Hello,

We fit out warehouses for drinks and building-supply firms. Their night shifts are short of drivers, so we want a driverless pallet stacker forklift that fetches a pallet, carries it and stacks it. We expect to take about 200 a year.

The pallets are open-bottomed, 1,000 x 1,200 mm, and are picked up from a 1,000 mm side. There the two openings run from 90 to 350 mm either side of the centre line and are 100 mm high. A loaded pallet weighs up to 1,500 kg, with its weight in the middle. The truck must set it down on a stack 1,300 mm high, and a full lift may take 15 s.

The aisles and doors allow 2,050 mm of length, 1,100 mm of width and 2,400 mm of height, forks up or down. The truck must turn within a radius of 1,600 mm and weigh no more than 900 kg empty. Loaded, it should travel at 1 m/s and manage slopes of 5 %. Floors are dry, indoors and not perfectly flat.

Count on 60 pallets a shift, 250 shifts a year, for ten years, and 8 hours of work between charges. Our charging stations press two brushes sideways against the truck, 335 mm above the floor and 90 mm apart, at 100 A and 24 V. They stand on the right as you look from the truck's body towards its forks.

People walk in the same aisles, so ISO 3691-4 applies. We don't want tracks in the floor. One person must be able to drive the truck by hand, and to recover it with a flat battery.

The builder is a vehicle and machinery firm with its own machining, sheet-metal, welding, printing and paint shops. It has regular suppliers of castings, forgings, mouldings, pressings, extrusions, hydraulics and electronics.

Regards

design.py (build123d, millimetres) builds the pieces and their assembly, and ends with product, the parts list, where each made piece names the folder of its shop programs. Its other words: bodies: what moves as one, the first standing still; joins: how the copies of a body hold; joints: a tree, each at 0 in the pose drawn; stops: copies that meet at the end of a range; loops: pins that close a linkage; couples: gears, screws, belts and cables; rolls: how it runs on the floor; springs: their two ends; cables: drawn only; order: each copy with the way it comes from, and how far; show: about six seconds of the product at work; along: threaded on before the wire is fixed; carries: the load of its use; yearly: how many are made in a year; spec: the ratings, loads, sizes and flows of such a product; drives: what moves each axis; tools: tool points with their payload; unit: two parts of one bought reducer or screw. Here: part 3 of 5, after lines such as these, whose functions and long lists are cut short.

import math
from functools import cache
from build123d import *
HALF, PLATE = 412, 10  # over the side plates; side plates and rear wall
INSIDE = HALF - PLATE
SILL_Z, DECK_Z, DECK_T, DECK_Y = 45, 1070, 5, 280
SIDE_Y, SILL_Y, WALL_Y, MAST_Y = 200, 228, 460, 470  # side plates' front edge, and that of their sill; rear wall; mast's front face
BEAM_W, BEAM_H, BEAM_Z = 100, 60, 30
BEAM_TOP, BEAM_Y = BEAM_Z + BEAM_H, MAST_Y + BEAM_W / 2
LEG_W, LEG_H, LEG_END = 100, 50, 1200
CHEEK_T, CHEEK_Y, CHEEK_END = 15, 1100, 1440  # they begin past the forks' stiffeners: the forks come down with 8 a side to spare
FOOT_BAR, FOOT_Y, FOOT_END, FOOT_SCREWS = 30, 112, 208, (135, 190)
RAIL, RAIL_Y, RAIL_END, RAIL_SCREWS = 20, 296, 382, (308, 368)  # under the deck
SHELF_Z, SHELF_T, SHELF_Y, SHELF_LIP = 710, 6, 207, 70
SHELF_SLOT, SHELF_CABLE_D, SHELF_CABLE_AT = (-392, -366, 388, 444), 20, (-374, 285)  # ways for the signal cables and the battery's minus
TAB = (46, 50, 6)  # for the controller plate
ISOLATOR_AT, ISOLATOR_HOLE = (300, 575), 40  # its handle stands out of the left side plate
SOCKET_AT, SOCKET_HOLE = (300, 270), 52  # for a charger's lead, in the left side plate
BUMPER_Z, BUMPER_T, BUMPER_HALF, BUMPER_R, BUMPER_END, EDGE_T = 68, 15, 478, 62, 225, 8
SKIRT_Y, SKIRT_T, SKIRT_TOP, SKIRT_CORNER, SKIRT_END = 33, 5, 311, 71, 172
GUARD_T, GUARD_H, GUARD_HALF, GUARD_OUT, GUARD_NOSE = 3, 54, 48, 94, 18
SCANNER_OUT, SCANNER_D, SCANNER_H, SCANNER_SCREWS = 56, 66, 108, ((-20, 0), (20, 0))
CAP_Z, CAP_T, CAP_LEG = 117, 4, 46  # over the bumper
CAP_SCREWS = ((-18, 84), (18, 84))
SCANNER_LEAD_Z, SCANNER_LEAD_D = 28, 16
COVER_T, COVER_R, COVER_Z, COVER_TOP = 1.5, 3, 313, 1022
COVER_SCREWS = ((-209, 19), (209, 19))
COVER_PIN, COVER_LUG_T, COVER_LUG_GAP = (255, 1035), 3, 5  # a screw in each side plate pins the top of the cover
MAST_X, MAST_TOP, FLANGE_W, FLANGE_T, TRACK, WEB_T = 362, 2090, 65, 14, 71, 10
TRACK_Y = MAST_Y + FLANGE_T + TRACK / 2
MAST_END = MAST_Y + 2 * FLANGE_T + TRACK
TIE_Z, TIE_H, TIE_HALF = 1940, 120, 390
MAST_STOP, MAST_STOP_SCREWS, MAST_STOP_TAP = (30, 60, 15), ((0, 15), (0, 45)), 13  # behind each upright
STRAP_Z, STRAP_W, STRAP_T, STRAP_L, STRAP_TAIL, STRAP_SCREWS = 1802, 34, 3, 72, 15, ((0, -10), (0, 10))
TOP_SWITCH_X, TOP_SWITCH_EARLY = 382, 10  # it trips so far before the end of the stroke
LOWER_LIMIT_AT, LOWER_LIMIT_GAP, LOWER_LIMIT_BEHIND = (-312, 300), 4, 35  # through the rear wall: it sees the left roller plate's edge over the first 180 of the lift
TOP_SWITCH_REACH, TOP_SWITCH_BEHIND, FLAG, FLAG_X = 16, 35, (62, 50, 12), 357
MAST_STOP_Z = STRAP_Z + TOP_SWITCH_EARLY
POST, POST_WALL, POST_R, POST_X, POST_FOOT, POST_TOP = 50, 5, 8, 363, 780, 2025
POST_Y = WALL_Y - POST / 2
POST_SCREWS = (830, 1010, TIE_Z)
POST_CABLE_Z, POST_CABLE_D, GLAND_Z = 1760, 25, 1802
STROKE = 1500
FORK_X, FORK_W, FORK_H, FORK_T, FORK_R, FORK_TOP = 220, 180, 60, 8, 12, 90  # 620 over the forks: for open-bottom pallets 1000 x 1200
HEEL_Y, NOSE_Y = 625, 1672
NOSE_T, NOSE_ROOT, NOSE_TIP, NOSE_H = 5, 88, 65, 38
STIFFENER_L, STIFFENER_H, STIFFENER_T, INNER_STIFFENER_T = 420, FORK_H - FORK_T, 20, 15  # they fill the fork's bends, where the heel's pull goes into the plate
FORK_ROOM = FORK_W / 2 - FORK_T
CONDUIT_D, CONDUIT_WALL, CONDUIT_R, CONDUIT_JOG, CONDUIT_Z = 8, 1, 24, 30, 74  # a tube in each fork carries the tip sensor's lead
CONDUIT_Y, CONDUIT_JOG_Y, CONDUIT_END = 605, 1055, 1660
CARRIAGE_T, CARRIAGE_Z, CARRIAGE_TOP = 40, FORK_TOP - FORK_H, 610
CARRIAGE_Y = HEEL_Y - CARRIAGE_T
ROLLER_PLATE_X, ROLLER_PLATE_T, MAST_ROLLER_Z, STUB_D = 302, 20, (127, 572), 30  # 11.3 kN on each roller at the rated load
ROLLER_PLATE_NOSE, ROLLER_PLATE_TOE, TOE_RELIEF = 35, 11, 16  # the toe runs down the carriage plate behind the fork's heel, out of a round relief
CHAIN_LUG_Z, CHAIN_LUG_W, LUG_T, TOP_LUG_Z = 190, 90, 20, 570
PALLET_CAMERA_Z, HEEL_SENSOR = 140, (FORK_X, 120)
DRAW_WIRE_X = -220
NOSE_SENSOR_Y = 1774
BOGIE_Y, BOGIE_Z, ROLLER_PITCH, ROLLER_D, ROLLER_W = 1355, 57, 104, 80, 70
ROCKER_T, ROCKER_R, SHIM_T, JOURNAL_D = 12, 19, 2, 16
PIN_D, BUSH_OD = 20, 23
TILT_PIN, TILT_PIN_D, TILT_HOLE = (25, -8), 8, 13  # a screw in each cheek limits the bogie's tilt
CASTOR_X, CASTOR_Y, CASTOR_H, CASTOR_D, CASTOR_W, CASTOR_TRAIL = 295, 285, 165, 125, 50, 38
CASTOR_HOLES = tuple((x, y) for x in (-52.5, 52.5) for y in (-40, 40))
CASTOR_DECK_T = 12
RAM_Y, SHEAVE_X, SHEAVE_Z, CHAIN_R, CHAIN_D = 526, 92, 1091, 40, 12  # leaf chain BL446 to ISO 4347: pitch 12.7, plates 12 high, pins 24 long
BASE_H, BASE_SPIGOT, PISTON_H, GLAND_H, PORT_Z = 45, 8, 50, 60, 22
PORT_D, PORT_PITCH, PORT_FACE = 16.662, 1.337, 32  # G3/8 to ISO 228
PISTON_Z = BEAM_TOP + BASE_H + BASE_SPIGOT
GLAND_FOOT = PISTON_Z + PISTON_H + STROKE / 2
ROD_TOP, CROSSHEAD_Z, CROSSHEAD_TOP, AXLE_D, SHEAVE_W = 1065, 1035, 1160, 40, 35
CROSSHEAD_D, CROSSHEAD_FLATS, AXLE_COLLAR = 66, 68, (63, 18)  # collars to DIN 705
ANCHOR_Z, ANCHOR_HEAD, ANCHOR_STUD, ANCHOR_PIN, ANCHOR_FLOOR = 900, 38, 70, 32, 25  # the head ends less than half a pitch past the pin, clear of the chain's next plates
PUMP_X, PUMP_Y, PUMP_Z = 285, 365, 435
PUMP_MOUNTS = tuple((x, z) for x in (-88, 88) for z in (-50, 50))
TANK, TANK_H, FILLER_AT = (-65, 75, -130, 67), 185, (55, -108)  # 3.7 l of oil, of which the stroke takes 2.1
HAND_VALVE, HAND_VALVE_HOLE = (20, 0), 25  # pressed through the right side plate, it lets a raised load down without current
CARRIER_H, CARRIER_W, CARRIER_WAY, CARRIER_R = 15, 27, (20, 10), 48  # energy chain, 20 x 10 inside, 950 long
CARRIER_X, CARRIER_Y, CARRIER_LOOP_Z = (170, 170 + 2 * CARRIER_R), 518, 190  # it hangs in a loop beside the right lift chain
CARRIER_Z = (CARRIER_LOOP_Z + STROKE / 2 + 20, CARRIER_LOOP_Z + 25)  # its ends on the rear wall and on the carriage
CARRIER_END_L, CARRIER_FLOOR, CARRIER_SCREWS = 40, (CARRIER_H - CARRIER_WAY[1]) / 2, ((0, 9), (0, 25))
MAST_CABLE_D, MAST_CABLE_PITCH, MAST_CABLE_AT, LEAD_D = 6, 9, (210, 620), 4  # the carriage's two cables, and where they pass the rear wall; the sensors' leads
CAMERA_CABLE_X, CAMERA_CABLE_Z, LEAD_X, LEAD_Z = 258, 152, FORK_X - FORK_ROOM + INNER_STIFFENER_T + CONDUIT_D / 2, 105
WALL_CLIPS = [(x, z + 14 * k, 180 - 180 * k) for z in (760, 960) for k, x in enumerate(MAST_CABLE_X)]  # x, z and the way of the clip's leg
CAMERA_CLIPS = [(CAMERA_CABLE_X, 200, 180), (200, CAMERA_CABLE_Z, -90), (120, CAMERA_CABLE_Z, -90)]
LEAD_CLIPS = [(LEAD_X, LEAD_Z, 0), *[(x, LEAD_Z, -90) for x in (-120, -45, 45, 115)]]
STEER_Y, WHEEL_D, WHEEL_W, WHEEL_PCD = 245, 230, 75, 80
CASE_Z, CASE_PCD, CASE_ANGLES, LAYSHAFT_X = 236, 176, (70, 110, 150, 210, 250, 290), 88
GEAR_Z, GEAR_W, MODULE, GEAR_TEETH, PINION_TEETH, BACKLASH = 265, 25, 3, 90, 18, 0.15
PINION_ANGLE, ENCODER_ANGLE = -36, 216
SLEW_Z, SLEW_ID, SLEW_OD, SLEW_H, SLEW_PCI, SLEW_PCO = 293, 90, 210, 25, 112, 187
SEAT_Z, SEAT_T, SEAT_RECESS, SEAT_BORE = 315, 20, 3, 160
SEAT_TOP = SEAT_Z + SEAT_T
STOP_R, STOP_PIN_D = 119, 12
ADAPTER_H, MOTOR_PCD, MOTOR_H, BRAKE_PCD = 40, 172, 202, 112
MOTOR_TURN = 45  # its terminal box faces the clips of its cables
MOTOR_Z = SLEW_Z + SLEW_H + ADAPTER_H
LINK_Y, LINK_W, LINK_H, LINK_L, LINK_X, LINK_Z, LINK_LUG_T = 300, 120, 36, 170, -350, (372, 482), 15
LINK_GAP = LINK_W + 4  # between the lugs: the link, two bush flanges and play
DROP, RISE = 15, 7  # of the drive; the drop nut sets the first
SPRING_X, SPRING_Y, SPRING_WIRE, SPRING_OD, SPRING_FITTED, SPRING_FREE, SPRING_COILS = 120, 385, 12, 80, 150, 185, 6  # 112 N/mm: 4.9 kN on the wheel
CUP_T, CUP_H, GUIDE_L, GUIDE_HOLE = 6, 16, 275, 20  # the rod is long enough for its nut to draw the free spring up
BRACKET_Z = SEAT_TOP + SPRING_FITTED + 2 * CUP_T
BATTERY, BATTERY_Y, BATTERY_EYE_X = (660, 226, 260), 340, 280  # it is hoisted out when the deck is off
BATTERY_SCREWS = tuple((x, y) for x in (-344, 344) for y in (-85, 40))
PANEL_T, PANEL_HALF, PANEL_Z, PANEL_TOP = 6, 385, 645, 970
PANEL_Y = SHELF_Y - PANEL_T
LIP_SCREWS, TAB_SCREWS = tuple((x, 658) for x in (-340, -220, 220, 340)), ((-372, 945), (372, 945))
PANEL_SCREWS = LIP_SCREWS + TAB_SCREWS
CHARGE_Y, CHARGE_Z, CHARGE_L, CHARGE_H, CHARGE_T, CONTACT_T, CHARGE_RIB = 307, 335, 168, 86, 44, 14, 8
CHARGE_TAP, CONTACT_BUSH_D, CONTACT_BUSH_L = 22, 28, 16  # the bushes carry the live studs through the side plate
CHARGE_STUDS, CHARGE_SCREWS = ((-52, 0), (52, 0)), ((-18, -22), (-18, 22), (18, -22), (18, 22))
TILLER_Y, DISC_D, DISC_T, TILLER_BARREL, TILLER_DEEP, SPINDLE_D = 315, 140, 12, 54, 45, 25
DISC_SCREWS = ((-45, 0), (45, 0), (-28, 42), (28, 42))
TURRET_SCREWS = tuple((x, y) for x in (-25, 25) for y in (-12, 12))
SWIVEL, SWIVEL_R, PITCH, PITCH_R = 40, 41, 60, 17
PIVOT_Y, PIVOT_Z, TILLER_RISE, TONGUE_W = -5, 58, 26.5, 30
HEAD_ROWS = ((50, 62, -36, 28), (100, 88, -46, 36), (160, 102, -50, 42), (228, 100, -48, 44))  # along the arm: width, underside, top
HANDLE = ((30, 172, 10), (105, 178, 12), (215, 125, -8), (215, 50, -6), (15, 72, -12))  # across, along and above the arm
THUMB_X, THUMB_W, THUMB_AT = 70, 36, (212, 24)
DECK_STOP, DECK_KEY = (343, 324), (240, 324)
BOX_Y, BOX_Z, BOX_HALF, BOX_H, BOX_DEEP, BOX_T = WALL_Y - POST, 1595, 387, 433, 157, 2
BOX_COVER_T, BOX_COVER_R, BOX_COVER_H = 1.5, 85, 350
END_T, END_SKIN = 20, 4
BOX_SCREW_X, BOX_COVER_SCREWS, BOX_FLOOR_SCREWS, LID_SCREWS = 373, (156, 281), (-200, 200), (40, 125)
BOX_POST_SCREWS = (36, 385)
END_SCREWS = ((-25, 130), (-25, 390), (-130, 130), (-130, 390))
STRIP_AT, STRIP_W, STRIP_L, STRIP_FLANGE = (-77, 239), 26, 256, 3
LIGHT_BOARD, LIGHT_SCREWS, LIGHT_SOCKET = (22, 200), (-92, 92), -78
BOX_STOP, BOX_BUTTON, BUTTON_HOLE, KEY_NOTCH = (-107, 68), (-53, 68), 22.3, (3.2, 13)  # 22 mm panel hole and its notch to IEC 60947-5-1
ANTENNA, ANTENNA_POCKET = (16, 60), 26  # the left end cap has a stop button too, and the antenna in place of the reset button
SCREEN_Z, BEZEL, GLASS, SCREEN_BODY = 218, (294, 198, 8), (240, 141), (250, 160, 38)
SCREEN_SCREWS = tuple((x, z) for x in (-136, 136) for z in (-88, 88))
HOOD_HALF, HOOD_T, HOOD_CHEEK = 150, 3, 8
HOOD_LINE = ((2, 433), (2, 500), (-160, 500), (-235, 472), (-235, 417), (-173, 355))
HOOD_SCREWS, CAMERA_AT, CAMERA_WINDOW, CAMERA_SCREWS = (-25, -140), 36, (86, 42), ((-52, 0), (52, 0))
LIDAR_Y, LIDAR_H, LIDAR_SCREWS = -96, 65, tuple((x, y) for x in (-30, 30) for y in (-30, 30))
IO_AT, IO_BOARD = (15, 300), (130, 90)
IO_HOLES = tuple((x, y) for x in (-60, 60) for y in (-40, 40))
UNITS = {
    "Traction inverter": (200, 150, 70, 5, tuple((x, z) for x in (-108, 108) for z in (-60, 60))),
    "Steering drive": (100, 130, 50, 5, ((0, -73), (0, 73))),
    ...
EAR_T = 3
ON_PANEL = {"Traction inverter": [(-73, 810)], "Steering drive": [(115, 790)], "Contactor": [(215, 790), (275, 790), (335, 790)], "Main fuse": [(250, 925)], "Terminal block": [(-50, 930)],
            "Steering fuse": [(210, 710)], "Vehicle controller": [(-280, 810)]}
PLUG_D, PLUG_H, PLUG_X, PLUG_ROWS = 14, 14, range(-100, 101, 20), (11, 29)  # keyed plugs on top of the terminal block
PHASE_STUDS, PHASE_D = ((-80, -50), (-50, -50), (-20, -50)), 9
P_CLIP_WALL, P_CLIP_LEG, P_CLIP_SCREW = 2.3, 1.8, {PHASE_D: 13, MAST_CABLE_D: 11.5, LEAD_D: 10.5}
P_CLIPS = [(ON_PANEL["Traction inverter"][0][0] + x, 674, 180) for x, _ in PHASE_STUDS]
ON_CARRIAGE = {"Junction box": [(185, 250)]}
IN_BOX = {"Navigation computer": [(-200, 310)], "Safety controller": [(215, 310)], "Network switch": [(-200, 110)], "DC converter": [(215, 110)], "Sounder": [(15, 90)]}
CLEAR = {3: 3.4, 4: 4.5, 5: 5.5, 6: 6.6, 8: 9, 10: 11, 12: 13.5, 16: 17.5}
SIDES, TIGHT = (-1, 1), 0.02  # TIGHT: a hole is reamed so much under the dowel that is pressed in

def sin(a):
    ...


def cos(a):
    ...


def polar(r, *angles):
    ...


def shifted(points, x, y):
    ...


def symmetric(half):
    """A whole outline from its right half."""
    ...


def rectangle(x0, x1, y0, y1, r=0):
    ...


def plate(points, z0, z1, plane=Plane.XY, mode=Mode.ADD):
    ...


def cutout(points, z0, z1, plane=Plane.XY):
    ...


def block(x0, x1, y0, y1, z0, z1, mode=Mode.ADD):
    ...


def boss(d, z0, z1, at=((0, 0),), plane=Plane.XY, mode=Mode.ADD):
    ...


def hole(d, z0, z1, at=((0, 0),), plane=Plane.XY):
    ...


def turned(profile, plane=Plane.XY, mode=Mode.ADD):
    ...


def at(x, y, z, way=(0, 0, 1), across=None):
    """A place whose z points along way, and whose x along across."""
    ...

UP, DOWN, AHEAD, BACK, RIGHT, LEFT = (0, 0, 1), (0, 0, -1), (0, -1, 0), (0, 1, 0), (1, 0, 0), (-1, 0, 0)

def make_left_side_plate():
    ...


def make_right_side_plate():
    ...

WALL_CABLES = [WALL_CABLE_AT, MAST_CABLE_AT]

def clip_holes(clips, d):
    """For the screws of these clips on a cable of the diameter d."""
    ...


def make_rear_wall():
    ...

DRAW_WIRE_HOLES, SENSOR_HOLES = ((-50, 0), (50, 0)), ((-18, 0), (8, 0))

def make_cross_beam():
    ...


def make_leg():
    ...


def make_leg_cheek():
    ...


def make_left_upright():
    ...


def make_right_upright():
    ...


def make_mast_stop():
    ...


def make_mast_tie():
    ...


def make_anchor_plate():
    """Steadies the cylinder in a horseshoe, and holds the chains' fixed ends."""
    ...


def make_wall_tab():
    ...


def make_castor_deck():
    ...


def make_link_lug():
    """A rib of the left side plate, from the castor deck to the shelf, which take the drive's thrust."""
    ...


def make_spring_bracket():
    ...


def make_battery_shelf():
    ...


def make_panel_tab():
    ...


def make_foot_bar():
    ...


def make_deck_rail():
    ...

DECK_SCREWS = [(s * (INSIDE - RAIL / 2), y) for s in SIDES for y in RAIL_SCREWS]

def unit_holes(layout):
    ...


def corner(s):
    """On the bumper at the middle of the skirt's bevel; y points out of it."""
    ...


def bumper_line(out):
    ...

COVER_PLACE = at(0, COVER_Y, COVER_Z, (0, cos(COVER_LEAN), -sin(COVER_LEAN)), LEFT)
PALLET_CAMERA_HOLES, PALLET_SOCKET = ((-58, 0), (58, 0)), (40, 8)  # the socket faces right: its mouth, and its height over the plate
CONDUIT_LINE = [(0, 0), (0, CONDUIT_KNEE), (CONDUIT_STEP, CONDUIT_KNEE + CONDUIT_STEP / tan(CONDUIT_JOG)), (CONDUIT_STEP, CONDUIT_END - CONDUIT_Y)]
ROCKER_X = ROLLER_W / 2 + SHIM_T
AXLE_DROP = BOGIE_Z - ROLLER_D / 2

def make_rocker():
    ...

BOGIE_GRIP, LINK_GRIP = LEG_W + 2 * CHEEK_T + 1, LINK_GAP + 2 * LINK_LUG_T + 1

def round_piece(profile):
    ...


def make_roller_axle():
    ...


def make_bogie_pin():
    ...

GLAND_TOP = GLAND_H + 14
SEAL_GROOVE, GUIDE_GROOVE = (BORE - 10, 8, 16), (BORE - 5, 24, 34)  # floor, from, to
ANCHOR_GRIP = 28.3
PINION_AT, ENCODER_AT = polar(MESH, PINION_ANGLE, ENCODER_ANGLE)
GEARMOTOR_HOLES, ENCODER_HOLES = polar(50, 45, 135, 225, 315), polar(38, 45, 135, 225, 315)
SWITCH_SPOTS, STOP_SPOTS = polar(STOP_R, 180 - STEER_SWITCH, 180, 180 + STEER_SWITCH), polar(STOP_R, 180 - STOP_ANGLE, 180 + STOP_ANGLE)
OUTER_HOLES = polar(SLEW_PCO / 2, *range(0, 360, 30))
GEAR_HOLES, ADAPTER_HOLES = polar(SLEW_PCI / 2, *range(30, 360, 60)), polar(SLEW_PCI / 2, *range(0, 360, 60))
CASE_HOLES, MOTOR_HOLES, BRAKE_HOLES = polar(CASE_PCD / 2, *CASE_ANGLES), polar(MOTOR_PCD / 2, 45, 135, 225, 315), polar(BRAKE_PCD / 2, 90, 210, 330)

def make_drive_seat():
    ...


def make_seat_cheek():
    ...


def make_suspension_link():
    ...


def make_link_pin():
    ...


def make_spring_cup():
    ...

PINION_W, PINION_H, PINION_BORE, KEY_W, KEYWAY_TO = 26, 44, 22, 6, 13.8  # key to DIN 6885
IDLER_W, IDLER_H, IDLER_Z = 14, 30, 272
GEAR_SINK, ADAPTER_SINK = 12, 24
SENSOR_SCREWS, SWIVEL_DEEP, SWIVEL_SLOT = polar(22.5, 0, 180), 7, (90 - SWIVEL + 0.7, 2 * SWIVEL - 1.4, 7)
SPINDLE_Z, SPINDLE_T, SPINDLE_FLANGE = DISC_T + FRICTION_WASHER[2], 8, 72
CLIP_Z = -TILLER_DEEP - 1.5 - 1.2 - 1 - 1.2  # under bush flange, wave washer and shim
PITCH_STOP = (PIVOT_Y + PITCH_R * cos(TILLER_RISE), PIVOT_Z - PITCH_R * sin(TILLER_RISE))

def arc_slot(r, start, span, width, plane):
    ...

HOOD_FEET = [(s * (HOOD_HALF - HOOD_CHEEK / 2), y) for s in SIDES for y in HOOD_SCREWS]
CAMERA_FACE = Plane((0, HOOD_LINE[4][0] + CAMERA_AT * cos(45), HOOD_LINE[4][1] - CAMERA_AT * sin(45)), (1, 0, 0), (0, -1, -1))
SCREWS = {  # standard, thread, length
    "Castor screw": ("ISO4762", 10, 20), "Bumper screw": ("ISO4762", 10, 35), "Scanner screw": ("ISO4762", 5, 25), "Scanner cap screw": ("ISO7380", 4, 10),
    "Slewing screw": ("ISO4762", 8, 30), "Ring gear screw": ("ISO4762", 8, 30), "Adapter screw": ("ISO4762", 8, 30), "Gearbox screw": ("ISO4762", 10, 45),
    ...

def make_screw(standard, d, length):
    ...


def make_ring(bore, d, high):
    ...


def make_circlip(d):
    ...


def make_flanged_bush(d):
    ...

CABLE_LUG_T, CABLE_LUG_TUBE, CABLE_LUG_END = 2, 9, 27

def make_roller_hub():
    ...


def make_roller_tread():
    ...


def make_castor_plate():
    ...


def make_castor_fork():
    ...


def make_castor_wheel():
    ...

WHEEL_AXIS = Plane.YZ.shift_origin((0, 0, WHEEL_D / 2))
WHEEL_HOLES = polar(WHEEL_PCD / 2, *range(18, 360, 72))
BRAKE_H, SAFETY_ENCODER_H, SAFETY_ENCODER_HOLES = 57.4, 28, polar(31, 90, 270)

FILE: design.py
# ---- Bought hydraulics
PUMP_FLANGE = WALL_Y - 20 - PUMP_Y
LOWERING_VALVE_X, HOLDING_VALVE_X, VALVE_END = 20, -22, 112


def make_power_unit():
    with BuildPart() as part:
        block(-55, 55, -55, PUMP_FLANGE, -40, 40)
        plate(rectangle(-102, 102, -65, 65, 10), -PUMP_FLANGE, 5 - PUMP_FLANGE, Plane.XZ)
        hole(CLEAR[10], -PUMP_FLANGE, 5 - PUMP_FLANGE, PUMP_MOUNTS, Plane.XZ)
        boss(36, 55, VALVE_END, [(LOWERING_VALVE_X, 0), (HOLDING_VALVE_X, 0)], Plane.XZ)  # two valves in series, both shut without current
        boss(20, 55, 80, [(-25, 0)], Plane.YZ)  # relief valve
        boss(26, 55, 95, [HAND_VALVE], Plane.YZ)  # hand lowering valve
        boss(14, 95, 112, [HAND_VALVE], Plane.YZ)  # its button, which ends 5 short of the side plate
        boss(22, -92, -55, [(35, 0)], Plane.YZ)  # pressure port G3/8 with its elbow
        boss(17, -26, 0, [(-81, 35)])
        turned([(0, 40), (124, 40), (124, 56), (116, 56), (116, 205), (124, 205), (124, 232, 6), (0, 232)])  # motor
        boss(12, 40, 72, [(-25, 175), (25, 175)], Plane.XZ)
        plate(rectangle(*TANK, 12), -40 - TANK_H, -40)
        boss(30, -40, -20, [FILLER_AT])  # filler and breather
    return part.part


def make_burst_valve():
    """Screws into the cylinder's port; its banjo turns the hose upward."""
    with BuildPart() as part:
        turned([(8, -11), (PORT_D, -11, 1), (PORT_D, 0), (24, 0), (24, 62, 1), (0, 62), (0, 52), (8, 52)])
        boss(17, -28, -8, [(0, 49)], Plane.XZ)
    return part.part


# ---- Bought electrics and sensors
def make_battery():
    w, deep, high = BATTERY
    with BuildPart() as part:
        plate(rectangle(-w / 2, w / 2, -deep / 2, deep / 2, 6), 0, high - 24)
        plate(rectangle(-w / 2 - 2, w / 2 + 2, -deep / 2 - 2, deep / 2 + 2, 8), high - 24, high)
        plate(rectangle(-w / 2 - 26, w / 2 + 26, -100, 55, 6), 0, 5)
        boss(20, high, high + 20, [(200, -80), (-230, -80)])
        boss(16, high, high + 8, [(-100, -80)])  # CAN socket
        boss(20, high, high + 6, [(s * BATTERY_EYE_X, 0) for s in SIDES])
        with Locations(*[Pos(s * BATTERY_EYE_X, 0, high + 19) * Rot(0, 90, 0) for s in SIDES]):
            Torus(14, 4)  # lifting eyes
        hole(CLEAR[6], 0, 5, BATTERY_SCREWS)
    return part.part


@cache
def make_unit(name):
    """A cased unit on its base, with the terminals, plugs or fins that it shows."""
    w, h, deep, screw, holes = UNITS[name]
    half_w, half_h = max(w / 2, *(abs(x) + 7 for x, _ in holes)), max(h / 2, *(abs(z) + 7 for _, z in holes))
    with BuildPart() as part:
        plate(rectangle(-half_w, half_w, -half_h, half_h, 4), 0, EAR_T)
        if name in ("Contactor", "Sounder"):
            turned([(0, 0), (w, 0), (w, deep, 3), (0, deep)])
        else:
            plate(rectangle(-w / 2, w / 2, -h / 2, h / 2, 5), 0, deep)
        studs = {"Traction inverter": [(80, -20), (-40, 35), *PHASE_STUDS], "Contactor": [(-12, 0), (12, 0)], "Main fuse": [(-30, 0), (30, 0)],
                 "Steering fuse": [(-14, 0), (14, 0)], "Battery isolator": [(-20, 18), (20, 18)], "Charging socket": [(-20, 18), (20, 18)]}.get(name)
        if name == "Battery isolator":
            boss(ISOLATOR_HOLE - 2, -PLATE - 2, 0)
            plate(rectangle(-5, 5, -18, 18, 4), -PLATE - 22, -PLATE - 2)  # its handle
        if name == "Charging socket":
            boss(SOCKET_HOLE - 2, -PLATE - 2, 0)
            hole(11, -PLATE - 2, 20, polar(12, 0, 180))  # the poles lie deep in their shrouds
            hole(4, -PLATE - 2, 10, polar(16, 70, 110))  # pilots
        if name == "Terminal block":
            boss(PLUG_D, -h / 2 - PLUG_H, -h / 2, [(x, z) for x in PLUG_X for z in PLUG_ROWS], Plane.XZ)
        if studs:
            boss(12, deep, deep + 13, studs)
        elif name in ("Navigation computer", "DC converter"):
            with Locations((0, 0, deep)), GridLocations(12, 0, int(w / 12) - 1, 1):
                Box(6, h, 12, mode=Mode.SUBTRACT)
        elif name != "Sounder":
            with Locations((0, 0, deep)), GridLocations(20, h - 18, int(w / 20) - 1, 2):
                Box(14, 9, 10, mode=Mode.SUBTRACT)
        hole(CLEAR[screw], 0, EAR_T, holes)
    return part.part


SENSOR_H = 25


def make_photo_sensor():
    with BuildPart() as part:
        plate(rectangle(-28, 24, -14, 14, 3), 0, SENSOR_H)
        boss(10, 24, 25, [(0, 16)], Plane.YZ)
        hole(CLEAR[4], 0, SENSOR_H, SENSOR_HOLES)
    return part.part


def make_draw_wire_encoder():
    with BuildPart() as part:
        plate(rectangle(-60, 60, -20, 20, 6), 0, 6)
        plate(rectangle(-38, 38, 0, 84, 12), -22, 32, Plane.XZ)
        boss(58, 22, 34, [(0, 44)], Plane.XZ)
        boss(14, 84, 96)
        hole(CLEAR[6], 0, 6, DRAW_WIRE_HOLES)
    return part.part


def make_pallet_camera():
    with BuildPart() as part:
        plate(rectangle(-66, 66, -15, 15, 5), 0, 3)
        plate(rectangle(-40, 40, -16, 16, 6), 2 - CARRIAGE_T, 0)
        block(PALLET_SOCKET[0] - 24, PALLET_SOCKET[0], 5, 19, 0, PALLET_SOCKET[1] + 5)
        hole(14, 2 - CARRIAGE_T, 3 - CARRIAGE_T, [(-22, 0), (0, 0), (22, 0)])
        hole(CLEAR[5], 0, 3, PALLET_CAMERA_HOLES)
    return part.part


def make_scanner():
    with BuildPart() as part:
        turned([(0, 0), (SCANNER_D, 0), (SCANNER_D, GUARD_H, 2), (0, GUARD_H)])
        boss(15, 0, SCANNER_D / 2 + 12, [(0, SCANNER_LEAD_Z)], Plane.XZ)
        hole(5, 0, 14, SCANNER_SCREWS)
    return part.part


def make_scanner_window():
    return round_piece([(0, GUARD_H), (62, GUARD_H), (52, SCANNER_H, 2), (0, SCANNER_H)])


def make_contact_edge():
    with BuildPart() as part:
        plate(symmetric(bumper_line(EDGE_T)), -BUMPER_T, 0)
        fillet([e for e in part.edges().filter_by(Axis.Z, reverse=True) if e.center().Y < BUMPER_END - 1], 4)
        cutout(symmetric(bumper_line(0)), -BUMPER_T, 0)
    return part.part


def make_lidar():
    with BuildPart() as part:
        plate(rectangle(-39, 39, -39, 39, 6), 0, 13)
        hole(4, 0, 10, LIDAR_SCREWS)
    return part.part


def make_lidar_window():
    return round_piece([(0, 13), (58, 13), (46, LIDAR_H, 3), (0, LIDAR_H)])


def make_vision_camera():
    w, h = CAMERA_WINDOW
    with BuildPart() as part:
        plate(rectangle(-60, 60, -h / 2 - 3, h / 2 + 3, 5), -HOOD_T - 24, -HOOD_T)
        plate(rectangle(1 - w / 2, w / 2 - 1, 1 - h / 2, h / 2 - 1, 5), -HOOD_T, -0.5)
        hole(13, -1.5, 0, [(-24, 0), (0, 0), (24, 0)])
        hole(4, -HOOD_T - 10, -HOOD_T, CAMERA_SCREWS)
    return part.part


def make_touchscreen():
    (w, h, t), (body_w, body_h, deep) = BEZEL, SCREEN_BODY
    with BuildPart() as part:
        plate(rectangle(-w / 2, w / 2, -h / 2, h / 2, 4), 0, t)
        chamfer(part.edges().group_by(Axis.Z)[-1], 1.5)
        plate(rectangle(-body_w / 2, body_w / 2, -body_h / 2, body_h / 2, 4), -deep, 0)
        block(-GLASS[0] / 2 - 1, GLASS[0] / 2 + 1, -GLASS[1] / 2 - 1, GLASS[1] / 2 + 1, t - 3.5, t, Mode.SUBTRACT)
        hole(4, 0, 6.5, SCREEN_SCREWS)
    return part.part


def make_screen_glass():
    with BuildPart() as part:
        block(-GLASS[0] / 2, GLASS[0] / 2, -GLASS[1] / 2, GLASS[1] / 2, BEZEL[2] - 3, BEZEL[2] - 1)
    return part.part


def make_screen_tape():
    with BuildPart() as part:
        for rim, mode in ((0, Mode.ADD), (6, Mode.SUBTRACT)):
            block(rim - GLASS[0] / 2, GLASS[0] / 2 - rim, rim - GLASS[1] / 2, GLASS[1] / 2 - rim, BEZEL[2] - 3.5, BEZEL[2] - 3, mode)
    return part.part


def make_antenna():
    with BuildPart() as part:
        plate(rectangle(-ANTENNA[0] / 2, ANTENNA[0] / 2, -ANTENNA[1] / 2, ANTENNA[1] / 2, 2), 0, 1)
        boss(6, 1, 4)
    return part.part

def make_stop_body():
    return round_piece([(0, -13), (22, -13), (22, 0), (29.5, 0), (29.5, 11, 1.2), (18.3, 11), (18.3, 5), (0, 5)])


def make_stop_head():
    with BuildPart() as part:
        turned([(0, 10), (18.2, 10), (18.2, 16), (26, 16), (32, 22), (32, 30), (0, 30)])
        fillet(part.edges().group_by(Axis.Z)[-1], 4)
    return part.part


def make_stop_contacts():
    with BuildPart() as part:
        plate(rectangle(-14.7, 14.7, -14.7, 14.7, 2), -19, -13)
        with Locations((0, 0, -33)), GridLocations(10, 0, 2, 1):
            Box(9.7, 38, 28)
    return part.part


def make_key_switch_body():
    with BuildPart() as part:
        turned([(0, -16), (22, -16), (22, 0), (30, 0), (30, 9, 1.5), (19.1, 9), (19.1, 2), (0, 2)])
        block(-1.5, 1.5, 10, 12.7, -1.6, 0)  # sits in the hole's notch
    return part.part


def make_key():
    """With the lock's barrel."""
    with BuildPart() as part:
        turned([(0, 2), (19, 2), (19, 10.5, 0.6), (0, 10.5)])
        plate(symmetric([(4, 10), (4, 19), (12, 27, 5), (12, 42, 6)]), -1, 1, Plane.XZ)
        hole(5, -1, 1, [(0, 36)], Plane.XZ)
    return part.part


def make_key_switch_contacts():
    with BuildPart() as part:
        plate(rectangle(-15, 15, -17, 17, 2), -20, -12)
        hole(22.1, -16, -12)
        with Locations((0, 0, -32.5)), GridLocations(20, 0, 2, 1):
            Box(9.8, 40, 25)
    return part.part


def make_reset_button():
    return round_piece([(0, -30), (19, -30), (19, -16), (22, -16), (22, 0), (28, 0), (28, 6, 2), (18, 6), (18, 5), (17, 5), (17, 7, 0.5), (0, 7)])


def make_angle_sensor():
    with BuildPart() as part:
        turned([(37, 0), (TILLER_BARREL, 0), (TILLER_BARREL, 19, 1), (33, 19), (33, 9), (37, 9)])
        hole(CLEAR[3], 0, 19, SENSOR_SCREWS)
    return part.part


def make_tiller_head():
    """y along the arm, from the pitch pin."""
    with BuildPart() as part:
        for y, w, low, high in HEAD_ROWS:
            with BuildSketch(Plane.XZ.offset(-y)):
                with Locations((0, (low + high) / 2)):
                    RectangleRounded(w, high - low, 24)
        loft()
        plate([(-26, -26, 25.9), (60, -26), (60, 26), (-26, 26, 25.9)], -TONGUE_W / 2, TONGUE_W / 2, Plane.YZ)
        for s in SIDES:
            with BuildLine() as path:
                FilletPolyline(*[(s * x, y, z) for x, y, z in HANDLE], radius=28)
            with BuildSketch(Plane(path.line @ 0, z_dir=path.line % 0)):
                Circle(13.5)
            sweep(path=path.line)
        boss(28, THUMB_W / 2 - THUMB_X, THUMB_X - THUMB_W / 2, [THUMB_AT], Plane.YZ)
        hole(12.1, -TONGUE_W, TONGUE_W, plane=Plane.YZ)
        extrude(arc_slot(PITCH_R, 180 - PITCH + 0.3, PITCH - 0.6, 8.2, Plane.YZ), amount=TONGUE_W, both=True, mode=Mode.SUBTRACT)  # its ends stop the pitch
    return part.part


def make_belly_pad():
    y = HEAD_ROWS[-1][0]
    with BuildPart() as part:
        plate([(y, -44), (y + 32, -44, 10), (y + 40, 4, 120), (y + 32, 48, 16), (y, 48)], -44, 44, Plane.YZ)
        fillet([e for e in part.edges() if abs(e.center().X) > 43 and e.center().Y > y + 1], 6)
    return part.part


def make_thumb_throttle():
    with BuildPart() as part:
        plate([(-18, -12, 10), (8, -28, 12), (28, -6, 12), (12, 24, 12), (-24, 30, 8)], -THUMB_W / 2, THUMB_W / 2)
        fillet(part.edges().filter_by(Axis.Z, reverse=True), 4)
    return part.part


# ---- Where every copy sits
def over(base, points, z=0, flip=False):
    """Places on a pattern of base at its height z; flipped ones face down."""
    return [base * Pos(x, y, z) * Rot(180 * flip, 0, 0) for x, y in points]


def each(bases, points=((0, 0),), z=0, flip=False):
    return [place for base in bases for place in over(base, points, z, flip)]


def both_ends(bases, z):
    """Two places on each base, facing apart at z and -z."""
    return [place for base in bases for place in (base * Pos(0, 0, z), base * Pos(0, 0, -z) * Rot(180, 0, 0))]


def clipped(clips, y, way):
    """Places for clips on the face at y that looks along way."""
    return [at(x, y, z, way, (cos(leg), 0, sin(leg))) for x, z, leg in clips]


HOME = Location()
DRIVE, SEAT = at(0, STEER_Y, 0), at(0, STEER_Y, SEAT_Z)
WHEEL, ROTOR = DRIVE * WHEEL_AXIS.location, at(0, STEER_Y, MOTOR_Z)
MOTOR, BRAKE, SAFETY_ENCODER = (ROTOR * Pos(0, 0, z) * Rot(0, 0, MOTOR_TURN) for z in (0, MOTOR_H, MOTOR_H + BRAKE_H))
GEARMOTOR, ENCODER = over(SEAT, (PINION_AT, ENCODER_AT), SEAT_T)
PINION_TURN, ENCODER_TURN = Rot(0, 0, PINION_ANGLE + 90), Rot(0, 0, ENCODER_ANGLE + 90)
LINKS = [at(LINK_X, LINK_Y, z, AHEAD) for z in LINK_Z]
LINK_PINS = each(LINKS) + each(LINKS, [(LINK_L, 0)])
LUG_FACES = (LINK_Y - LINK_GAP / 2, LINK_Y + LINK_GAP / 2 + LINK_LUG_T)
BOGIES = [at(s * FORK_X, BOGIE_Y, BOGIE_Z, RIGHT) for s in SIDES]
ROLLERS = each(BOGIES, [(s * ROLLER_PITCH / 2, -AXLE_DROP) for s in SIDES])
CASTORS = [at(s * CASTOR_X, CASTOR_Y, CASTOR_H) for s in SIDES]
CARRIAGE = at(0, HEEL_Y, 0, AHEAD)
MAST_ROLLERS = [at(s * (ROLLER_PLATE_X + ROLLER_PLATE_T), TRACK_Y, z, (s, 0, 0)) for s in SIDES for z in MAST_ROLLER_Z]
MAST_STOPS = [at(s * MAST_X, MAST_END, MAST_STOP_Z, BACK, LEFT) for s in SIDES]
TIP_SENSORS = [at(s * FORK_X, NOSE_SENSOR_Y, FORK_TOP - NOSE_T, DOWN, BACK) for s in SIDES]
LOWER_LIMIT_REACH = TRACK_Y - ROLLER_PLATE_NOSE - LOWER_LIMIT_GAP - WALL_Y
STRAP = at(MAST_X + FLANGE_W / 2, MAST_END - FLANGE_T / 2, STRAP_Z, RIGHT)
AXLE = at(0, RAM_Y, SHEAVE_Z, RIGHT, (0, 0, -1))
SHEAVES = [AXLE * Pos(0, 0, s * SHEAVE_X) for s in SIDES]
AXLE_COLLARS = [AXLE * Pos(0, 0, s * (CROSSHEAD_D + AXLE_COLLAR[1] + 0.4) / 2) * Rot(0, 0, 90) for s in SIDES]
MAST_CLIPS, ON_LEADS = clipped(WALL_CLIPS, MAST_Y, BACK) + clipped(CAMERA_CLIPS, CARRIAGE_Y, AHEAD), clipped(LEAD_CLIPS, CARRIAGE_Y, AHEAD)
CARRIER_ENDS = [at(x + s * CARRIER_H / 2, CARRIER_Y, z, (-s, 0, 0), (0, -s, 0)) for s, x, z in zip(SIDES, CARRIER_X, CARRIER_Z)]
CONDUITS = [at(s * LEAD_X, CONDUIT_Y, CONDUIT_Z, (0, 0, -s), (-s, 0, 0)) for s in SIDES]
ANCHOR_SEATS = [at(s * SHEAVE_X, RAM_Y + u * CHAIN_R, z + LUG_T) for u, z in ((-1, ANCHOR_Z), (1, CHAIN_LUG_Z)) for s in SIDES]
ANCHOR_RISE = 8 + 12  # lock nut, and thread left for setting the chain
ANCHOR_PINS = [seat * at(-14, 0, ANCHOR_RISE + ANCHOR_PIN, RIGHT) for seat in ANCHOR_SEATS]
PUMP, PUMP_FEET = at(PUMP_X, PUMP_Y, PUMP_Z), over(at(PUMP_X, WALL_Y, PUMP_Z, AHEAD), PUMP_MOUNTS)
PANEL, CHARGER = at(0, PANEL_Y, 0, AHEAD), at(HALF, CHARGE_Y, CHARGE_Z, RIGHT)
STUDS = over(CHARGER, CHARGE_STUDS, -CONTACT_BUSH_L, True)
LUG_SEAT = 2 + 6.8  # washer and contact nut
ISOLATOR, SOCKET, KEY_SWITCH = at(-INSIDE, *ISOLATOR_AT, RIGHT), at(-INSIDE, *SOCKET_AT, RIGHT), at(*DECK_KEY, DECK_Z)
CORNERS = [Pos(0, 0, BUMPER_Z) * corner(s) for s in SIDES]
SCANNERS = each(CORNERS, [(0, SCANNER_OUT)])
TILLER = at(0, TILLER_Y, DECK_Z)
HEAD = TILLER * at(0, PIVOT_Y, PIVOT_Z, (0, sin(TILLER_RISE), cos(TILLER_RISE)), LEFT)
BOX = at(0, BOX_Y, BOX_Z)
BOX_BACK, BOX_FRONT = BOX * Plane.XZ.location, BOX * Plane.XZ.offset(BOX_DEEP).location
BOX_WALLS = [BOX * at(s * BOX_HALF, 0, 0, (s, 0, 0), (0, s, 0)) for s in SIDES]
on_walls = lambda points, z=0, flip=False: [p for s, wall in zip(SIDES, BOX_WALLS) for p in over(wall, [(s * y, h) for y, h in points], z, flip)]
LIGHT_POSTS = shifted([(0, z) for z in LIGHT_SCREWS], *STRIP_AT)
STOPS = [at(*DECK_STOP, DECK_Z), *on_walls([BOX_STOP], END_T)]
SCREEN, LIDAR, CAMERA = BOX_FRONT * Pos(0, SCREEN_Z, 0), BOX * Pos(0, LIDAR_Y, HOOD_LINE[1][1]), BOX * CAMERA_FACE.location
STANDOFF = 8
COVER_FIXINGS = over(BOX_FRONT, [(s * BOX_SCREW_X, z) for s in SIDES for z in BOX_COVER_SCREWS]) + over(BOX, [(x, -40) for x in BOX_FLOOR_SCREWS], 0, True)
LID_FIXINGS = over(BOX, [(s * BOX_SCREW_X, -y) for s in SIDES for y in LID_SCREWS], BOX_H)

PLACES = {
    "Left side plate": [at(-HALF, 0, 0, RIGHT)], "Right side plate": [at(INSIDE, 0, 0, RIGHT)], "Rear wall": [at(0, MAST_Y, 0, AHEAD)], "Cross beam": [at(0, BEAM_Y, BEAM_Z)],
    "Leg": [at(s * FORK_X, LEG_END, BEAM_Z + LEG_H / 2, AHEAD) for s in SIDES],
    "Leg cheek": [at(s * FORK_X + u * (LEG_W + CHEEK_T) / 2, BOGIE_Y, BEAM_Z, RIGHT) for s in SIDES for u in SIDES],
    "Left upright": [at(-MAST_X, TRACK_Y, BEAM_TOP)], "Right upright": [at(MAST_X, TRACK_Y, BEAM_TOP)], "Mast tie": [at(0, MAST_Y, TIE_Z, AHEAD)],
    "Anchor plate": [at(0, RAM_Y, ANCHOR_Z)], "Wall tab": CARRIER_ENDS[:1], "Mast stop": MAST_STOPS, "Mast stop screw": each(MAST_STOPS, MAST_STOP_SCREWS, MAST_STOP[2]),
    "Castor deck": [at(s * CASTOR_X, CASTOR_Y, CASTOR_H + CASTOR_DECK_T / 2, (0, 0, s), (s, 0, 0)) for s in SIDES],
    "Link lug": [at(LINK_X, y, LINK_Z[0], AHEAD) for y in LUG_FACES], "Spring bracket": [at(SPRING_X, SPRING_Y, BRACKET_Z)], "Battery shelf": [at(0, SHELF_Y, SHELF_Z)],
    "Panel tab": [at(x, SHELF_Y + TAB[2] / 2, z, AHEAD, (math.copysign(1, x), 0, 0)) for x, z in TAB_SCREWS],
    "Foot bar": [at(s * (INSIDE - FOOT_BAR / 2), FOOT_Y, BUMPER_Z) for s in SIDES], "Deck rail": [at(s * (INSIDE - RAIL / 2), RAIL_Y, DECK_Z - DECK_T) for s in SIDES],
    "Spring cup": [at(SPRING_X, SPRING_Y, BRACKET_Z, DOWN), at(SPRING_X, SPRING_Y, SEAT_TOP)],
    # bogies and castors
    "Rocker": [b * Pos(0, 0, s * (ROCKER_X + ROCKER_T / 2)) for b in BOGIES for s in SIDES], "Bogie pin": BOGIES, "Bogie circlip": both_ends(BOGIES, BOGIE_GRIP / 2),
    "Tilt stop screw": [b * Pos(*TILT_PIN, s * (LEG_W / 2 + CHEEK_T)) * Rot(90 - 90 * s, 0, 0) for b in BOGIES for s in SIDES], "Roller axle": ROLLERS, "Roller hub": ROLLERS, "Roller tread": ROLLERS, "Roller shim": both_ends(ROLLERS, ROLLER_W / 2),
    "Roller bearing inner ring": both_ends(ROLLERS, ROLLER_W / 2 - 14), "Roller bearing outer ring": both_ends(ROLLERS, ROLLER_W / 2 - 14),
    "Castor plate": CASTORS, "Castor fork": CASTORS, "Castor wheel": CASTORS, "Castor screw": each(CASTORS, CASTOR_HOLES, -8, True),
    # suspension, steering and drive
    "Suspension link": LINKS, "Link bush": both_ends(LINK_PINS, LINK_W / 2), "Link pin": LINK_PINS, "Link circlip": both_ends(LINK_PINS, LINK_GRIP / 2),
    "Drive seat": [SEAT], "Seat cheek": [at(LINK_X + LINK_L, y, LINK_Z[0], AHEAD) for y in LUG_FACES],
    "Suspension spring": [at(SPRING_X, SPRING_Y, SEAT_TOP + CUP_T)], "Guide rod": [at(SPRING_X, SPRING_Y, SEAT_Z + GUIDE_L)],
    "Rod lock nut": [at(SPRING_X, SPRING_Y, SEAT_TOP + CUP_H)], "Bump stop": [at(SPRING_X, SPRING_Y, SEAT_TOP + CUP_H + 8)], "Drop nut": [at(SPRING_X, SPRING_Y, BRACKET_Z + LUG_T + DROP)],
    "Slewing outer ring": [DRIVE * Pos(0, 0, SLEW_Z)], "Slewing inner ring": [DRIVE * Pos(0, 0, SLEW_Z)], "Slewing screw": over(DRIVE, OUTER_HOLES, SLEW_Z + 8.6, True),
    "Ring gear": [DRIVE * Pos(0, 0, GEAR_Z)], "Ring gear screw": over(DRIVE, GEAR_HOLES, GEAR_Z + GEAR_SINK, True),
    "Steering stop pin": over(DRIVE, polar(STOP_R, 180), GEAR_Z + 5) + over(DRIVE, STOP_SPOTS, SEAT_TOP - 40), "Steering switch": over(SEAT, SWITCH_SPOTS, SEAT_T),
    "Steering gearmotor": [GEARMOTOR], "Gearmotor shaft": [GEARMOTOR * PINION_TURN], "Gearmotor screw": over(GEARMOTOR, GEARMOTOR_HOLES, 10),
    "Steering pinion": [GEARMOTOR * PINION_TURN * Pos(0, 0, GEAR_Z - SEAT_TOP)],
    "Pinion set screw": [GEARMOTOR * PINION_TURN * at(0, -21, GEAR_Z - SEAT_TOP + (PINION_W + PINION_H) / 2, AHEAD)],
    "Steering encoder": [ENCODER], "Encoder shaft": [ENCODER * ENCODER_TURN], "Encoder screw": over(ENCODER, ENCODER_HOLES, 5),
    "Encoder pinion": [ENCODER * ENCODER_TURN * Pos(0, 0, IDLER_Z - SEAT_TOP)],
    "Encoder set screw": [ENCODER * ENCODER_TURN * at(0, -16.5, IDLER_Z - SEAT_TOP + (IDLER_W + IDLER_H) / 2, AHEAD)],
    "Gearbox housing": [DRIVE], "Gearbox input": [DRIVE], "Gearbox layshaft": [DRIVE * Pos(LAYSHAFT_X, 0, 0)], "Gearbox output": [WHEEL],
    "Gearbox main bearing": [WHEEL * Pos(0, 0, 44)], "Gearbox tail bearing": [WHEEL * Pos(0, 0, 101)], "Gearbox screw": over(DRIVE, CASE_HOLES, CASE_Z, True),
    "Drive wheel hub": [WHEEL], "Drive wheel tread": [WHEEL], "Wheel screw": over(WHEEL, WHEEL_HOLES, 6, True),
    "Motor adapter": [DRIVE * Pos(0, 0, SLEW_Z + SLEW_H)], "Adapter screw": over(DRIVE, ADAPTER_HOLES, MOTOR_Z - ADAPTER_SINK),
    "Traction motor": [MOTOR], "Traction rotor": [ROTOR], "Motor screw": over(MOTOR, MOTOR_HOLES, 12),
    "Brake body": [BRAKE], "Brake disc": [ROTOR * Pos(0, 0, MOTOR_H)], "Brake release lever": [ROTOR * Pos(0, 0, MOTOR_H)], "Brake screw": over(BRAKE, BRAKE_HOLES, BRAKE_H),
    "Safety encoder": [SAFETY_ENCODER], "Safety encoder hub": [ROTOR * Pos(0, 0, MOTOR_H + BRAKE_H)], "Safety encoder screw": over(SAFETY_ENCODER, SAFETY_ENCODER_HOLES, 2),
    # carriage
    "Carriage plate": [CARRIAGE], "Roller plate": [at(s * (ROLLER_PLATE_X + ROLLER_PLATE_T / 2), TRACK_Y, MAST_ROLLER_Z[0], RIGHT) for s in SIDES],
    "Chain lug": each(ANCHOR_SEATS[2:], z=-LUG_T), "Top lug": [at(DRAW_WIRE_X, BEAM_Y, TOP_LUG_Z)], "Carriage tab": CARRIER_ENDS[1:],
    "Limit flag": over(CARRIAGE, [(s * FLAG_X, MAST_STOP_Z - STROKE) for s in SIDES], CARRIAGE_T),
    "Fork": [at(s * FORK_X, HEEL_Y, FORK_TOP) for s in SIDES], "Fork tip": [at(s * FORK_X, NOSE_Y, FORK_TOP, DOWN, LEFT) for s in SIDES],
    **{name: [at(s * (FORK_X + u * FORK_ROOM), HEEL_Y + STIFFENER_L / 2, CARRIAGE_Z, (-s * u, 0, 0), (0, -s * u, 0)) for s in SIDES] for name, u in (("Fork stiffener", 1), ("Inner stiffener", -1))},
    "Fork conduit": CONDUITS, "Conduit bush": [c * at(*p, 0, way) for c in CONDUITS for p, way in ((CONDUIT_LINE[0], AHEAD), (CONDUIT_LINE[-1], BACK))],
    "Lead clip": ON_LEADS, "Energy chain bracket": CARRIER_ENDS, "Energy chain screw": each(CARRIER_ENDS, CARRIER_SCREWS, CARRIER_FLOOR),
    "Mast roller stub": MAST_ROLLERS, "Mast roller": MAST_ROLLERS, "Mast roller washer": each(MAST_ROLLERS, z=-ROLLER_PLATE_T, flip=True), "Mast roller screw": each(MAST_ROLLERS, z=-ROLLER_PLATE_T - 3, flip=True),
    "Fork tip sensor": TIP_SENSORS, "Tip sensor screw": each(TIP_SENSORS, SENSOR_HOLES, SENSOR_H), "Heel sensor": over(CARRIAGE, [HEEL_SENSOR], CARRIAGE_T),
    "Junction box": over(CARRIAGE, ON_CARRIAGE["Junction box"], CARRIAGE_T), "Junction screw": over(CARRIAGE, unit_holes(ON_CARRIAGE), CARRIAGE_T + EAR_T),
    "Pallet camera": over(CARRIAGE, [(0, PALLET_CAMERA_Z)], CARRIAGE_T), "Pallet camera screw": over(CARRIAGE, shifted(PALLET_CAMERA_HOLES, 0, PALLET_CAMERA_Z), CARRIAGE_T + 3),
    # lift
    "Cylinder base": [at(0, RAM_Y, BEAM_TOP)], "Cylinder barrel": [at(0, RAM_Y, BEAM_TOP + BASE_H)], "Cylinder gland": [at(0, RAM_Y, GLAND_FOOT)],
    "Gland bush": [at(0, RAM_Y, GLAND_FOOT + GLAND_TOP - 49)], "Rod wiper": [at(0, RAM_Y, GLAND_FOOT + GLAND_TOP - 7)], "Cylinder screw": [at(0, RAM_Y, BEAM_Z, DOWN)],
    "Piston": [at(0, RAM_Y, PISTON_Z)], "Piston seal": [at(0, RAM_Y, PISTON_Z + SEAL_GROOVE[2], DOWN)], "Piston guide ring": [at(0, RAM_Y, PISTON_Z + GUIDE_GROOVE[1] + 0.15)],
    "Piston rod": [at(0, RAM_Y, PISTON_Z + PISTON_H)], "Crosshead": [at(0, RAM_Y, CROSSHEAD_Z)], "Crosshead screw": [at(0, RAM_Y, CROSSHEAD_TOP - 8)],
    "Sheave axle": [AXLE * Rot(0, 0, 90)], "Sheave": SHEAVES, "Sheave bush": each(SHEAVES, z=-15), "Sheave circlip": both_ends(SHEAVES, SHEAVE_W / 2 + 0.3),
    "Axle collar": AXLE_COLLARS, "Collar set screw": [c * at(AXLE_D / 2 - 0.02 + SCREWS["Collar set screw"][2], 0, 0, RIGHT) for c in AXLE_COLLARS],
    "Mast clip": MAST_CLIPS, "Mast clip screw": each(MAST_CLIPS, [(P_CLIP_SCREW[MAST_CABLE_D], 0)], P_CLIP_LEG) + each(ON_LEADS, [(P_CLIP_SCREW[LEAD_D], 0)], P_CLIP_LEG),
    "Chain anchor": each(ANCHOR_SEATS, z=ANCHOR_RISE), "Anchor lock nut": ANCHOR_SEATS, "Anchor nut": each(ANCHOR_SEATS, z=-LUG_T, flip=True),
    "Anchor pin": ANCHOR_PINS, "Anchor circlip": each(ANCHOR_PINS, z=ANCHOR_GRIP),
    "Burst valve": [at(0, RAM_Y - PORT_FACE, BEAM_TOP + PORT_Z, AHEAD)],
    "Power unit": [PUMP], "Pump mount foot": PUMP_FEET, "Pump mount rubber": PUMP_FEET, "Pump mount head": PUMP_FEET, "Pump screw": each(PUMP_FEET, z=25),
    "Draw-wire encoder": [at(DRAW_WIRE_X, BEAM_Y, BEAM_TOP)], "Draw-wire screw": over(at(DRAW_WIRE_X, BEAM_Y, BEAM_TOP), DRAW_WIRE_HOLES, 6),
    "Lower limit sensor": over(at(0, WALL_Y, 0, AHEAD), [LOWER_LIMIT_AT]),
    "Top limit switch": [at(TOP_SWITCH_X, MAST_END - FLANGE_T, STRAP_Z, AHEAD)], "Sensor strap": [STRAP], "Strap screw": over(STRAP, STRAP_SCREWS, STRAP_T),
    # supply
    "Shelf grommet": [at(*SHELF_CABLE_AT, SHELF_Z)], "Battery": [at(0, BATTERY_Y, SHELF_Z)], "Battery screw": over(at(0, BATTERY_Y, SHELF_Z), BATTERY_SCREWS, 5),
    "Controller plate": [PANEL * Pos(0, 0, -PANEL_T)], "Panel screw": over(PANEL, PANEL_SCREWS), "Panel unit screw": over(PANEL, unit_holes(ON_PANEL), EAR_T),
    **{name: over(PANEL, spots) for name, spots in ON_PANEL.items()}, "P-clip": clipped(P_CLIPS, PANEL_Y, AHEAD), "Clip screw": over(PANEL, clip_holes(P_CLIPS, PHASE_D), P_CLIP_LEG),
    "Battery isolator": [ISOLATOR], "Isolator screw": over(ISOLATOR, UNITS["Battery isolator"][4], EAR_T), "Charging socket": [SOCKET], "Socket screw": over(SOCKET, UNITS["Charging socket"][4], EAR_T),
    "Charging block": [CHARGER], "Charging screw": over(CHARGER, CHARGE_SCREWS, -PLATE, True), "Contact screw": over(CHARGER, CHARGE_STUDS, CHARGE_T + CONTACT_T - 9),
    "Charging contact": [CHARGER * Pos(x, y, CHARGE_T) * Rot(0, 0, 180 * (x < 0)) for x, y in CHARGE_STUDS],
    "Contact bush": each(STUDS, z=-CONTACT_BUSH_L), "Contact washer": STUDS, "Contact nut": each(STUDS, z=2),
    "Charging lug": [p * Rot(0, 0, 180) for p in each(STUDS, z=LUG_SEAT)], "Lead nut": each(STUDS, z=LUG_SEAT + CABLE_LUG_T),
    # bumper and front cover
    "Bumper": [at(0, 0, BUMPER_Z)], "Contact edge": [at(0, 0, BUMPER_Z)], "Skirt": [at(0, 0, BUMPER_Z)], "Scanner guard": CORNERS,
    "Bumper screw": over(HOME, [(s * (INSIDE - FOOT_BAR / 2), y) for s in SIDES for y in FOOT_SCREWS], BUMPER_Z - BUMPER_T, True),
    "Safety scanner": SCANNERS, "Scanner window": SCANNERS, "Scanner screw": each(SCANNERS, SCANNER_SCREWS, -BUMPER_T, True),
    "Scanner cap": [c * at(0, 0, CAP_Z, DOWN, LEFT) for c in CORNERS], "Scanner cap screw": each([c * Plane.XZ.location for c in CORNERS], CAP_SCREWS, SKIRT_T),
    "Cover tab": [at(x, SKIRT_Y + SKIRT_T, COVER_Z) for x, _ in COVER_SCREWS], "Front cover": [COVER_PLACE], "Front cover screw": over(COVER_PLACE, COVER_SCREWS, 0, True), "Tiller collar": [TILLER],
    "Cover lug": [at(s * (INSIDE - COVER_LUG_GAP - COVER_LUG_T / 2), *COVER_PIN, RIGHT) for s in SIDES], "Cover pin screw": [at(s * HALF, *COVER_PIN, (s, 0, 0)) for s in SIDES],
    # deck and tiller
    "Deck": [at(0, 0, DECK_Z, DOWN, LEFT)], "Deck screw": over(HOME, DECK_SCREWS, DECK_Z),
    "Tiller housing": [TILLER], "Disc screw": over(TILLER, DISC_SCREWS, -DECK_T, True), "Tiller bush": [TILLER * Pos(0, 0, DISC_T), TILLER * at(0, 0, -TILLER_DEEP, DOWN)],
    "Friction washer": [TILLER * Pos(0, 0, DISC_T)], "Tiller spindle": [TILLER], "Tiller turret": [TILLER], "Turret screw": over(TILLER, TURRET_SCREWS, SPINDLE_Z, True),
    "Swivel stop pin": over(TILLER, [(0, SWIVEL_R)], 7), "Wave washer": [TILLER * Pos(0, 0, CLIP_Z + 2.2)], "Tiller shim": [TILLER * Pos(0, 0, CLIP_Z + 1.2)], "Tiller circlip": [TILLER * Pos(0, 0, CLIP_Z)],
    "Angle sensor": [TILLER * at(0, 0, -TILLER_DEEP, DOWN)], "Angle magnet": [TILLER * Pos(0, 0, -62)], "Angle sensor screw": over(TILLER, SENSOR_SCREWS, -TILLER_DEEP - 19, True),
    "Tiller head": [HEAD], "Belly pad": [HEAD], "Thumb throttle": [HEAD * at(s * THUMB_X, *THUMB_AT, RIGHT) for s in SIDES],
    "Pitch pin": [TILLER * at(-45, PIVOT_Y, PIVOT_Z, RIGHT)], "Pitch stop pin": [TILLER * at(-40, *PITCH_STOP, RIGHT)],
    "Stop button body": STOPS, "Stop button head": STOPS, "Stop button contacts": STOPS, "Stop button nut": [p * at(0, 0, -t, DOWN) for p, t in zip(STOPS, (DECK_T, END_SKIN, END_SKIN))],
    "Key switch body": [KEY_SWITCH], "Key": [KEY_SWITCH], "Key switch nut": [KEY_SWITCH * at(0, 0, -DECK_T, DOWN)], "Key switch contacts": [KEY_SWITCH],
    # posts and control box
    "Left post": [at(-POST_X, POST_Y, POST_FOOT)], "Right post": [at(POST_X, POST_Y, POST_FOOT)], "Cable gland": [at(POST_X + POST / 2, POST_Y - 5, GLAND_Z, RIGHT)],
    "Post screw": [at(s * POST_X, WALL_Y - POST_WALL, z, AHEAD) for s in SIDES for z in POST_SCREWS],
    "Box body": [BOX_BACK], "Box screw": over(BOX_BACK, [(s * POST_X, z) for s in SIDES for z in BOX_POST_SCREWS], BOX_T),
    "Post grommet": over(BOX_BACK, [(s * POST_X, POST_CABLE_Z - BOX_Z) for s in SIDES], BOX_T), "Wall grommet": over(at(0, WALL_Y, 0, AHEAD), WALL_CABLES),
    "Skirt grommet": each([c * Plane.XZ.location for c in CORNERS], [(0, SCANNER_LEAD_Z)], SKIRT_T),
    "Left end cap": [BOX * at(-BOX_HALF, 0, 0, RIGHT)], "Right end cap": [BOX * at(BOX_HALF, 0, 0, RIGHT)], "End cap screw": on_walls(END_SCREWS, -BOX_T, True),
    "Light strip": on_walls([STRIP_AT], END_T - END_SKIN), "Light board": on_walls([STRIP_AT], STANDOFF - BOX_T), "Light standoff": on_walls(LIGHT_POSTS, -BOX_T),
    "Light board screw": on_walls(LIGHT_POSTS, STANDOFF - BOX_T + 1.6),

    "Antenna": on_walls([BOX_BUTTON], END_T - END_SKIN, True)[:1], "Reset button": over(BOX_WALLS[1], [BOX_BUTTON], END_T), "Reset button nut": over(BOX_WALLS[1], [BOX_BUTTON], END_T - END_SKIN, True),
    **{name: over(BOX_BACK, spots, STANDOFF) for name, spots in IN_BOX.items()}, "Unit standoff": over(BOX_BACK, unit_holes(IN_BOX)), "Box unit screw": over(BOX_BACK, unit_holes(IN_BOX), STANDOFF + EAR_T),
    "Signal board": over(BOX_BACK, [IO_AT], STANDOFF), "Board standoff": over(BOX_BACK, shifted(IO_HOLES, *IO_AT)), "Signal board screw": over(BOX_BACK, shifted(IO_HOLES, *IO_AT), STANDOFF + 1.6),
    "Box cover": [BOX], "Box cover screw": COVER_FIXINGS, "Clinch nut": each(COVER_FIXINGS, z=-BOX_COVER_T - BOX_T, flip=True) + each(LID_FIXINGS, z=-2 * BOX_T, flip=True),
    "Touchscreen": [SCREEN], "Screen tape": [SCREEN], "Screen glass": [SCREEN], "Screen screw": over(SCREEN, SCREEN_SCREWS, -BOX_COVER_T, True),
    "Box lid": [BOX], "Lid screw": LID_FIXINGS,
    "Hood": [BOX], "Hood cheek": [BOX * at(s * (HOOD_HALF - HOOD_CHEEK / 2), 0, 0, RIGHT) for s in SIDES], "Hood screw": over(BOX, HOOD_FEET, BOX_H - BOX_T, True),
    "Navigation lidar": [LIDAR], "Lidar window": [LIDAR], "Lidar screw": over(LIDAR, LIDAR_SCREWS, -HOOD_T, True), "Vision camera": [CAMERA], "Camera screw": over(CAMERA, CAMERA_SCREWS),
}
BUMP_H = BRACKET_Z - CUP_H - RISE - (SEAT_TOP + CUP_H + 8)


def placed(name, piece):
    return [place * piece for place in PLACES[name]]


if __name__ == "__main__":
    assembly = Compound(children=[
        *placed("Left side plate", make_left_side_plate()),  # Left side plate
        *placed("Right side plate", make_right_side_plate()),  # Right side plate
        *placed("Rear wall", make_rear_wall()),  # Rear wall
        *placed("Cross beam", make_cross_beam()),  # Cross beam
        *placed("Leg", make_leg()),  # Leg
        *placed("Leg cheek", make_leg_cheek()),  # Leg cheek
        *placed("Left upright", make_left_upright()),  # Left upright
        *placed("Right upright", make_right_upright()),  # Right upright
        *placed("Mast tie", make_mast_tie()),  # Mast tie
        *placed("Anchor plate", make_anchor_plate()),  # Anchor plate
        *placed("Wall tab", make_wall_tab()),  # Wall tab
        *placed("Mast stop", make_mast_stop()),  # Mast stop
        *placed("Mast stop screw", make_screw(*SCREWS["Mast stop screw"])),  # Mast stop screw
        *placed("Castor deck", make_castor_deck()),  # Castor deck
        *placed("Link lug", make_link_lug()),  # Link lug
        *placed("Spring bracket", make_spring_bracket()),  # Spring bracket
        *placed("Battery shelf", make_battery_shelf()),  # Battery shelf
        *placed("Panel tab", make_panel_tab()),  # Panel tab
        *placed("Foot bar", make_foot_bar()),  # Foot bar
        *placed("Deck rail", make_deck_rail()),  # Deck rail
        *placed("Spring cup", make_spring_cup()),  # Spring cup
        *placed("Rocker", make_rocker()),  # Rocker
        *placed("Bogie pin", make_bogie_pin()),  # Bogie pin
        *placed("Bogie circlip", make_circlip(20)),  # Bogie circlip
        *placed("Tilt stop screw", make_screw(*SCREWS["Tilt stop screw"])),  # Tilt stop screw
        *placed("Roller axle", make_roller_axle()),  # Roller axle
        *placed("Roller hub", make_roller_hub()),  # Roller hub
        *placed("Roller tread", make_roller_tread()),  # Roller tread
        *placed("Roller shim", make_ring(20.05, 28, SHIM_T)),  # Roller shim
        *placed("Roller bearing inner ring", make_ring(20, 28.6, 14)),  # Roller bearing inner ring
        *placed("Roller bearing outer ring", make_ring(28.7, 47, 14)),  # Roller bearing outer ring
        *placed("Castor plate", make_castor_plate()),  # Castor plate
        *placed("Castor fork", make_castor_fork()),  # Castor fork
        *placed("Castor wheel", make_castor_wheel()),  # Castor wheel
        *placed("Castor screw", make_screw(*SCREWS["Castor screw"])),  # Castor screw
        *placed("Suspension link", make_suspension_link()),  # Suspension link
        *placed("Link bush", make_flanged_bush(PIN_D)),  # Link bush
        *placed("Link pin", make_link_pin()),  # Link pin
        *placed("Link circlip", make_circlip(20)),  # Link circlip
        *placed("Drive seat", make_drive_seat()),  # Drive seat
        *placed("Seat cheek", make_seat_cheek()),  # Seat cheek
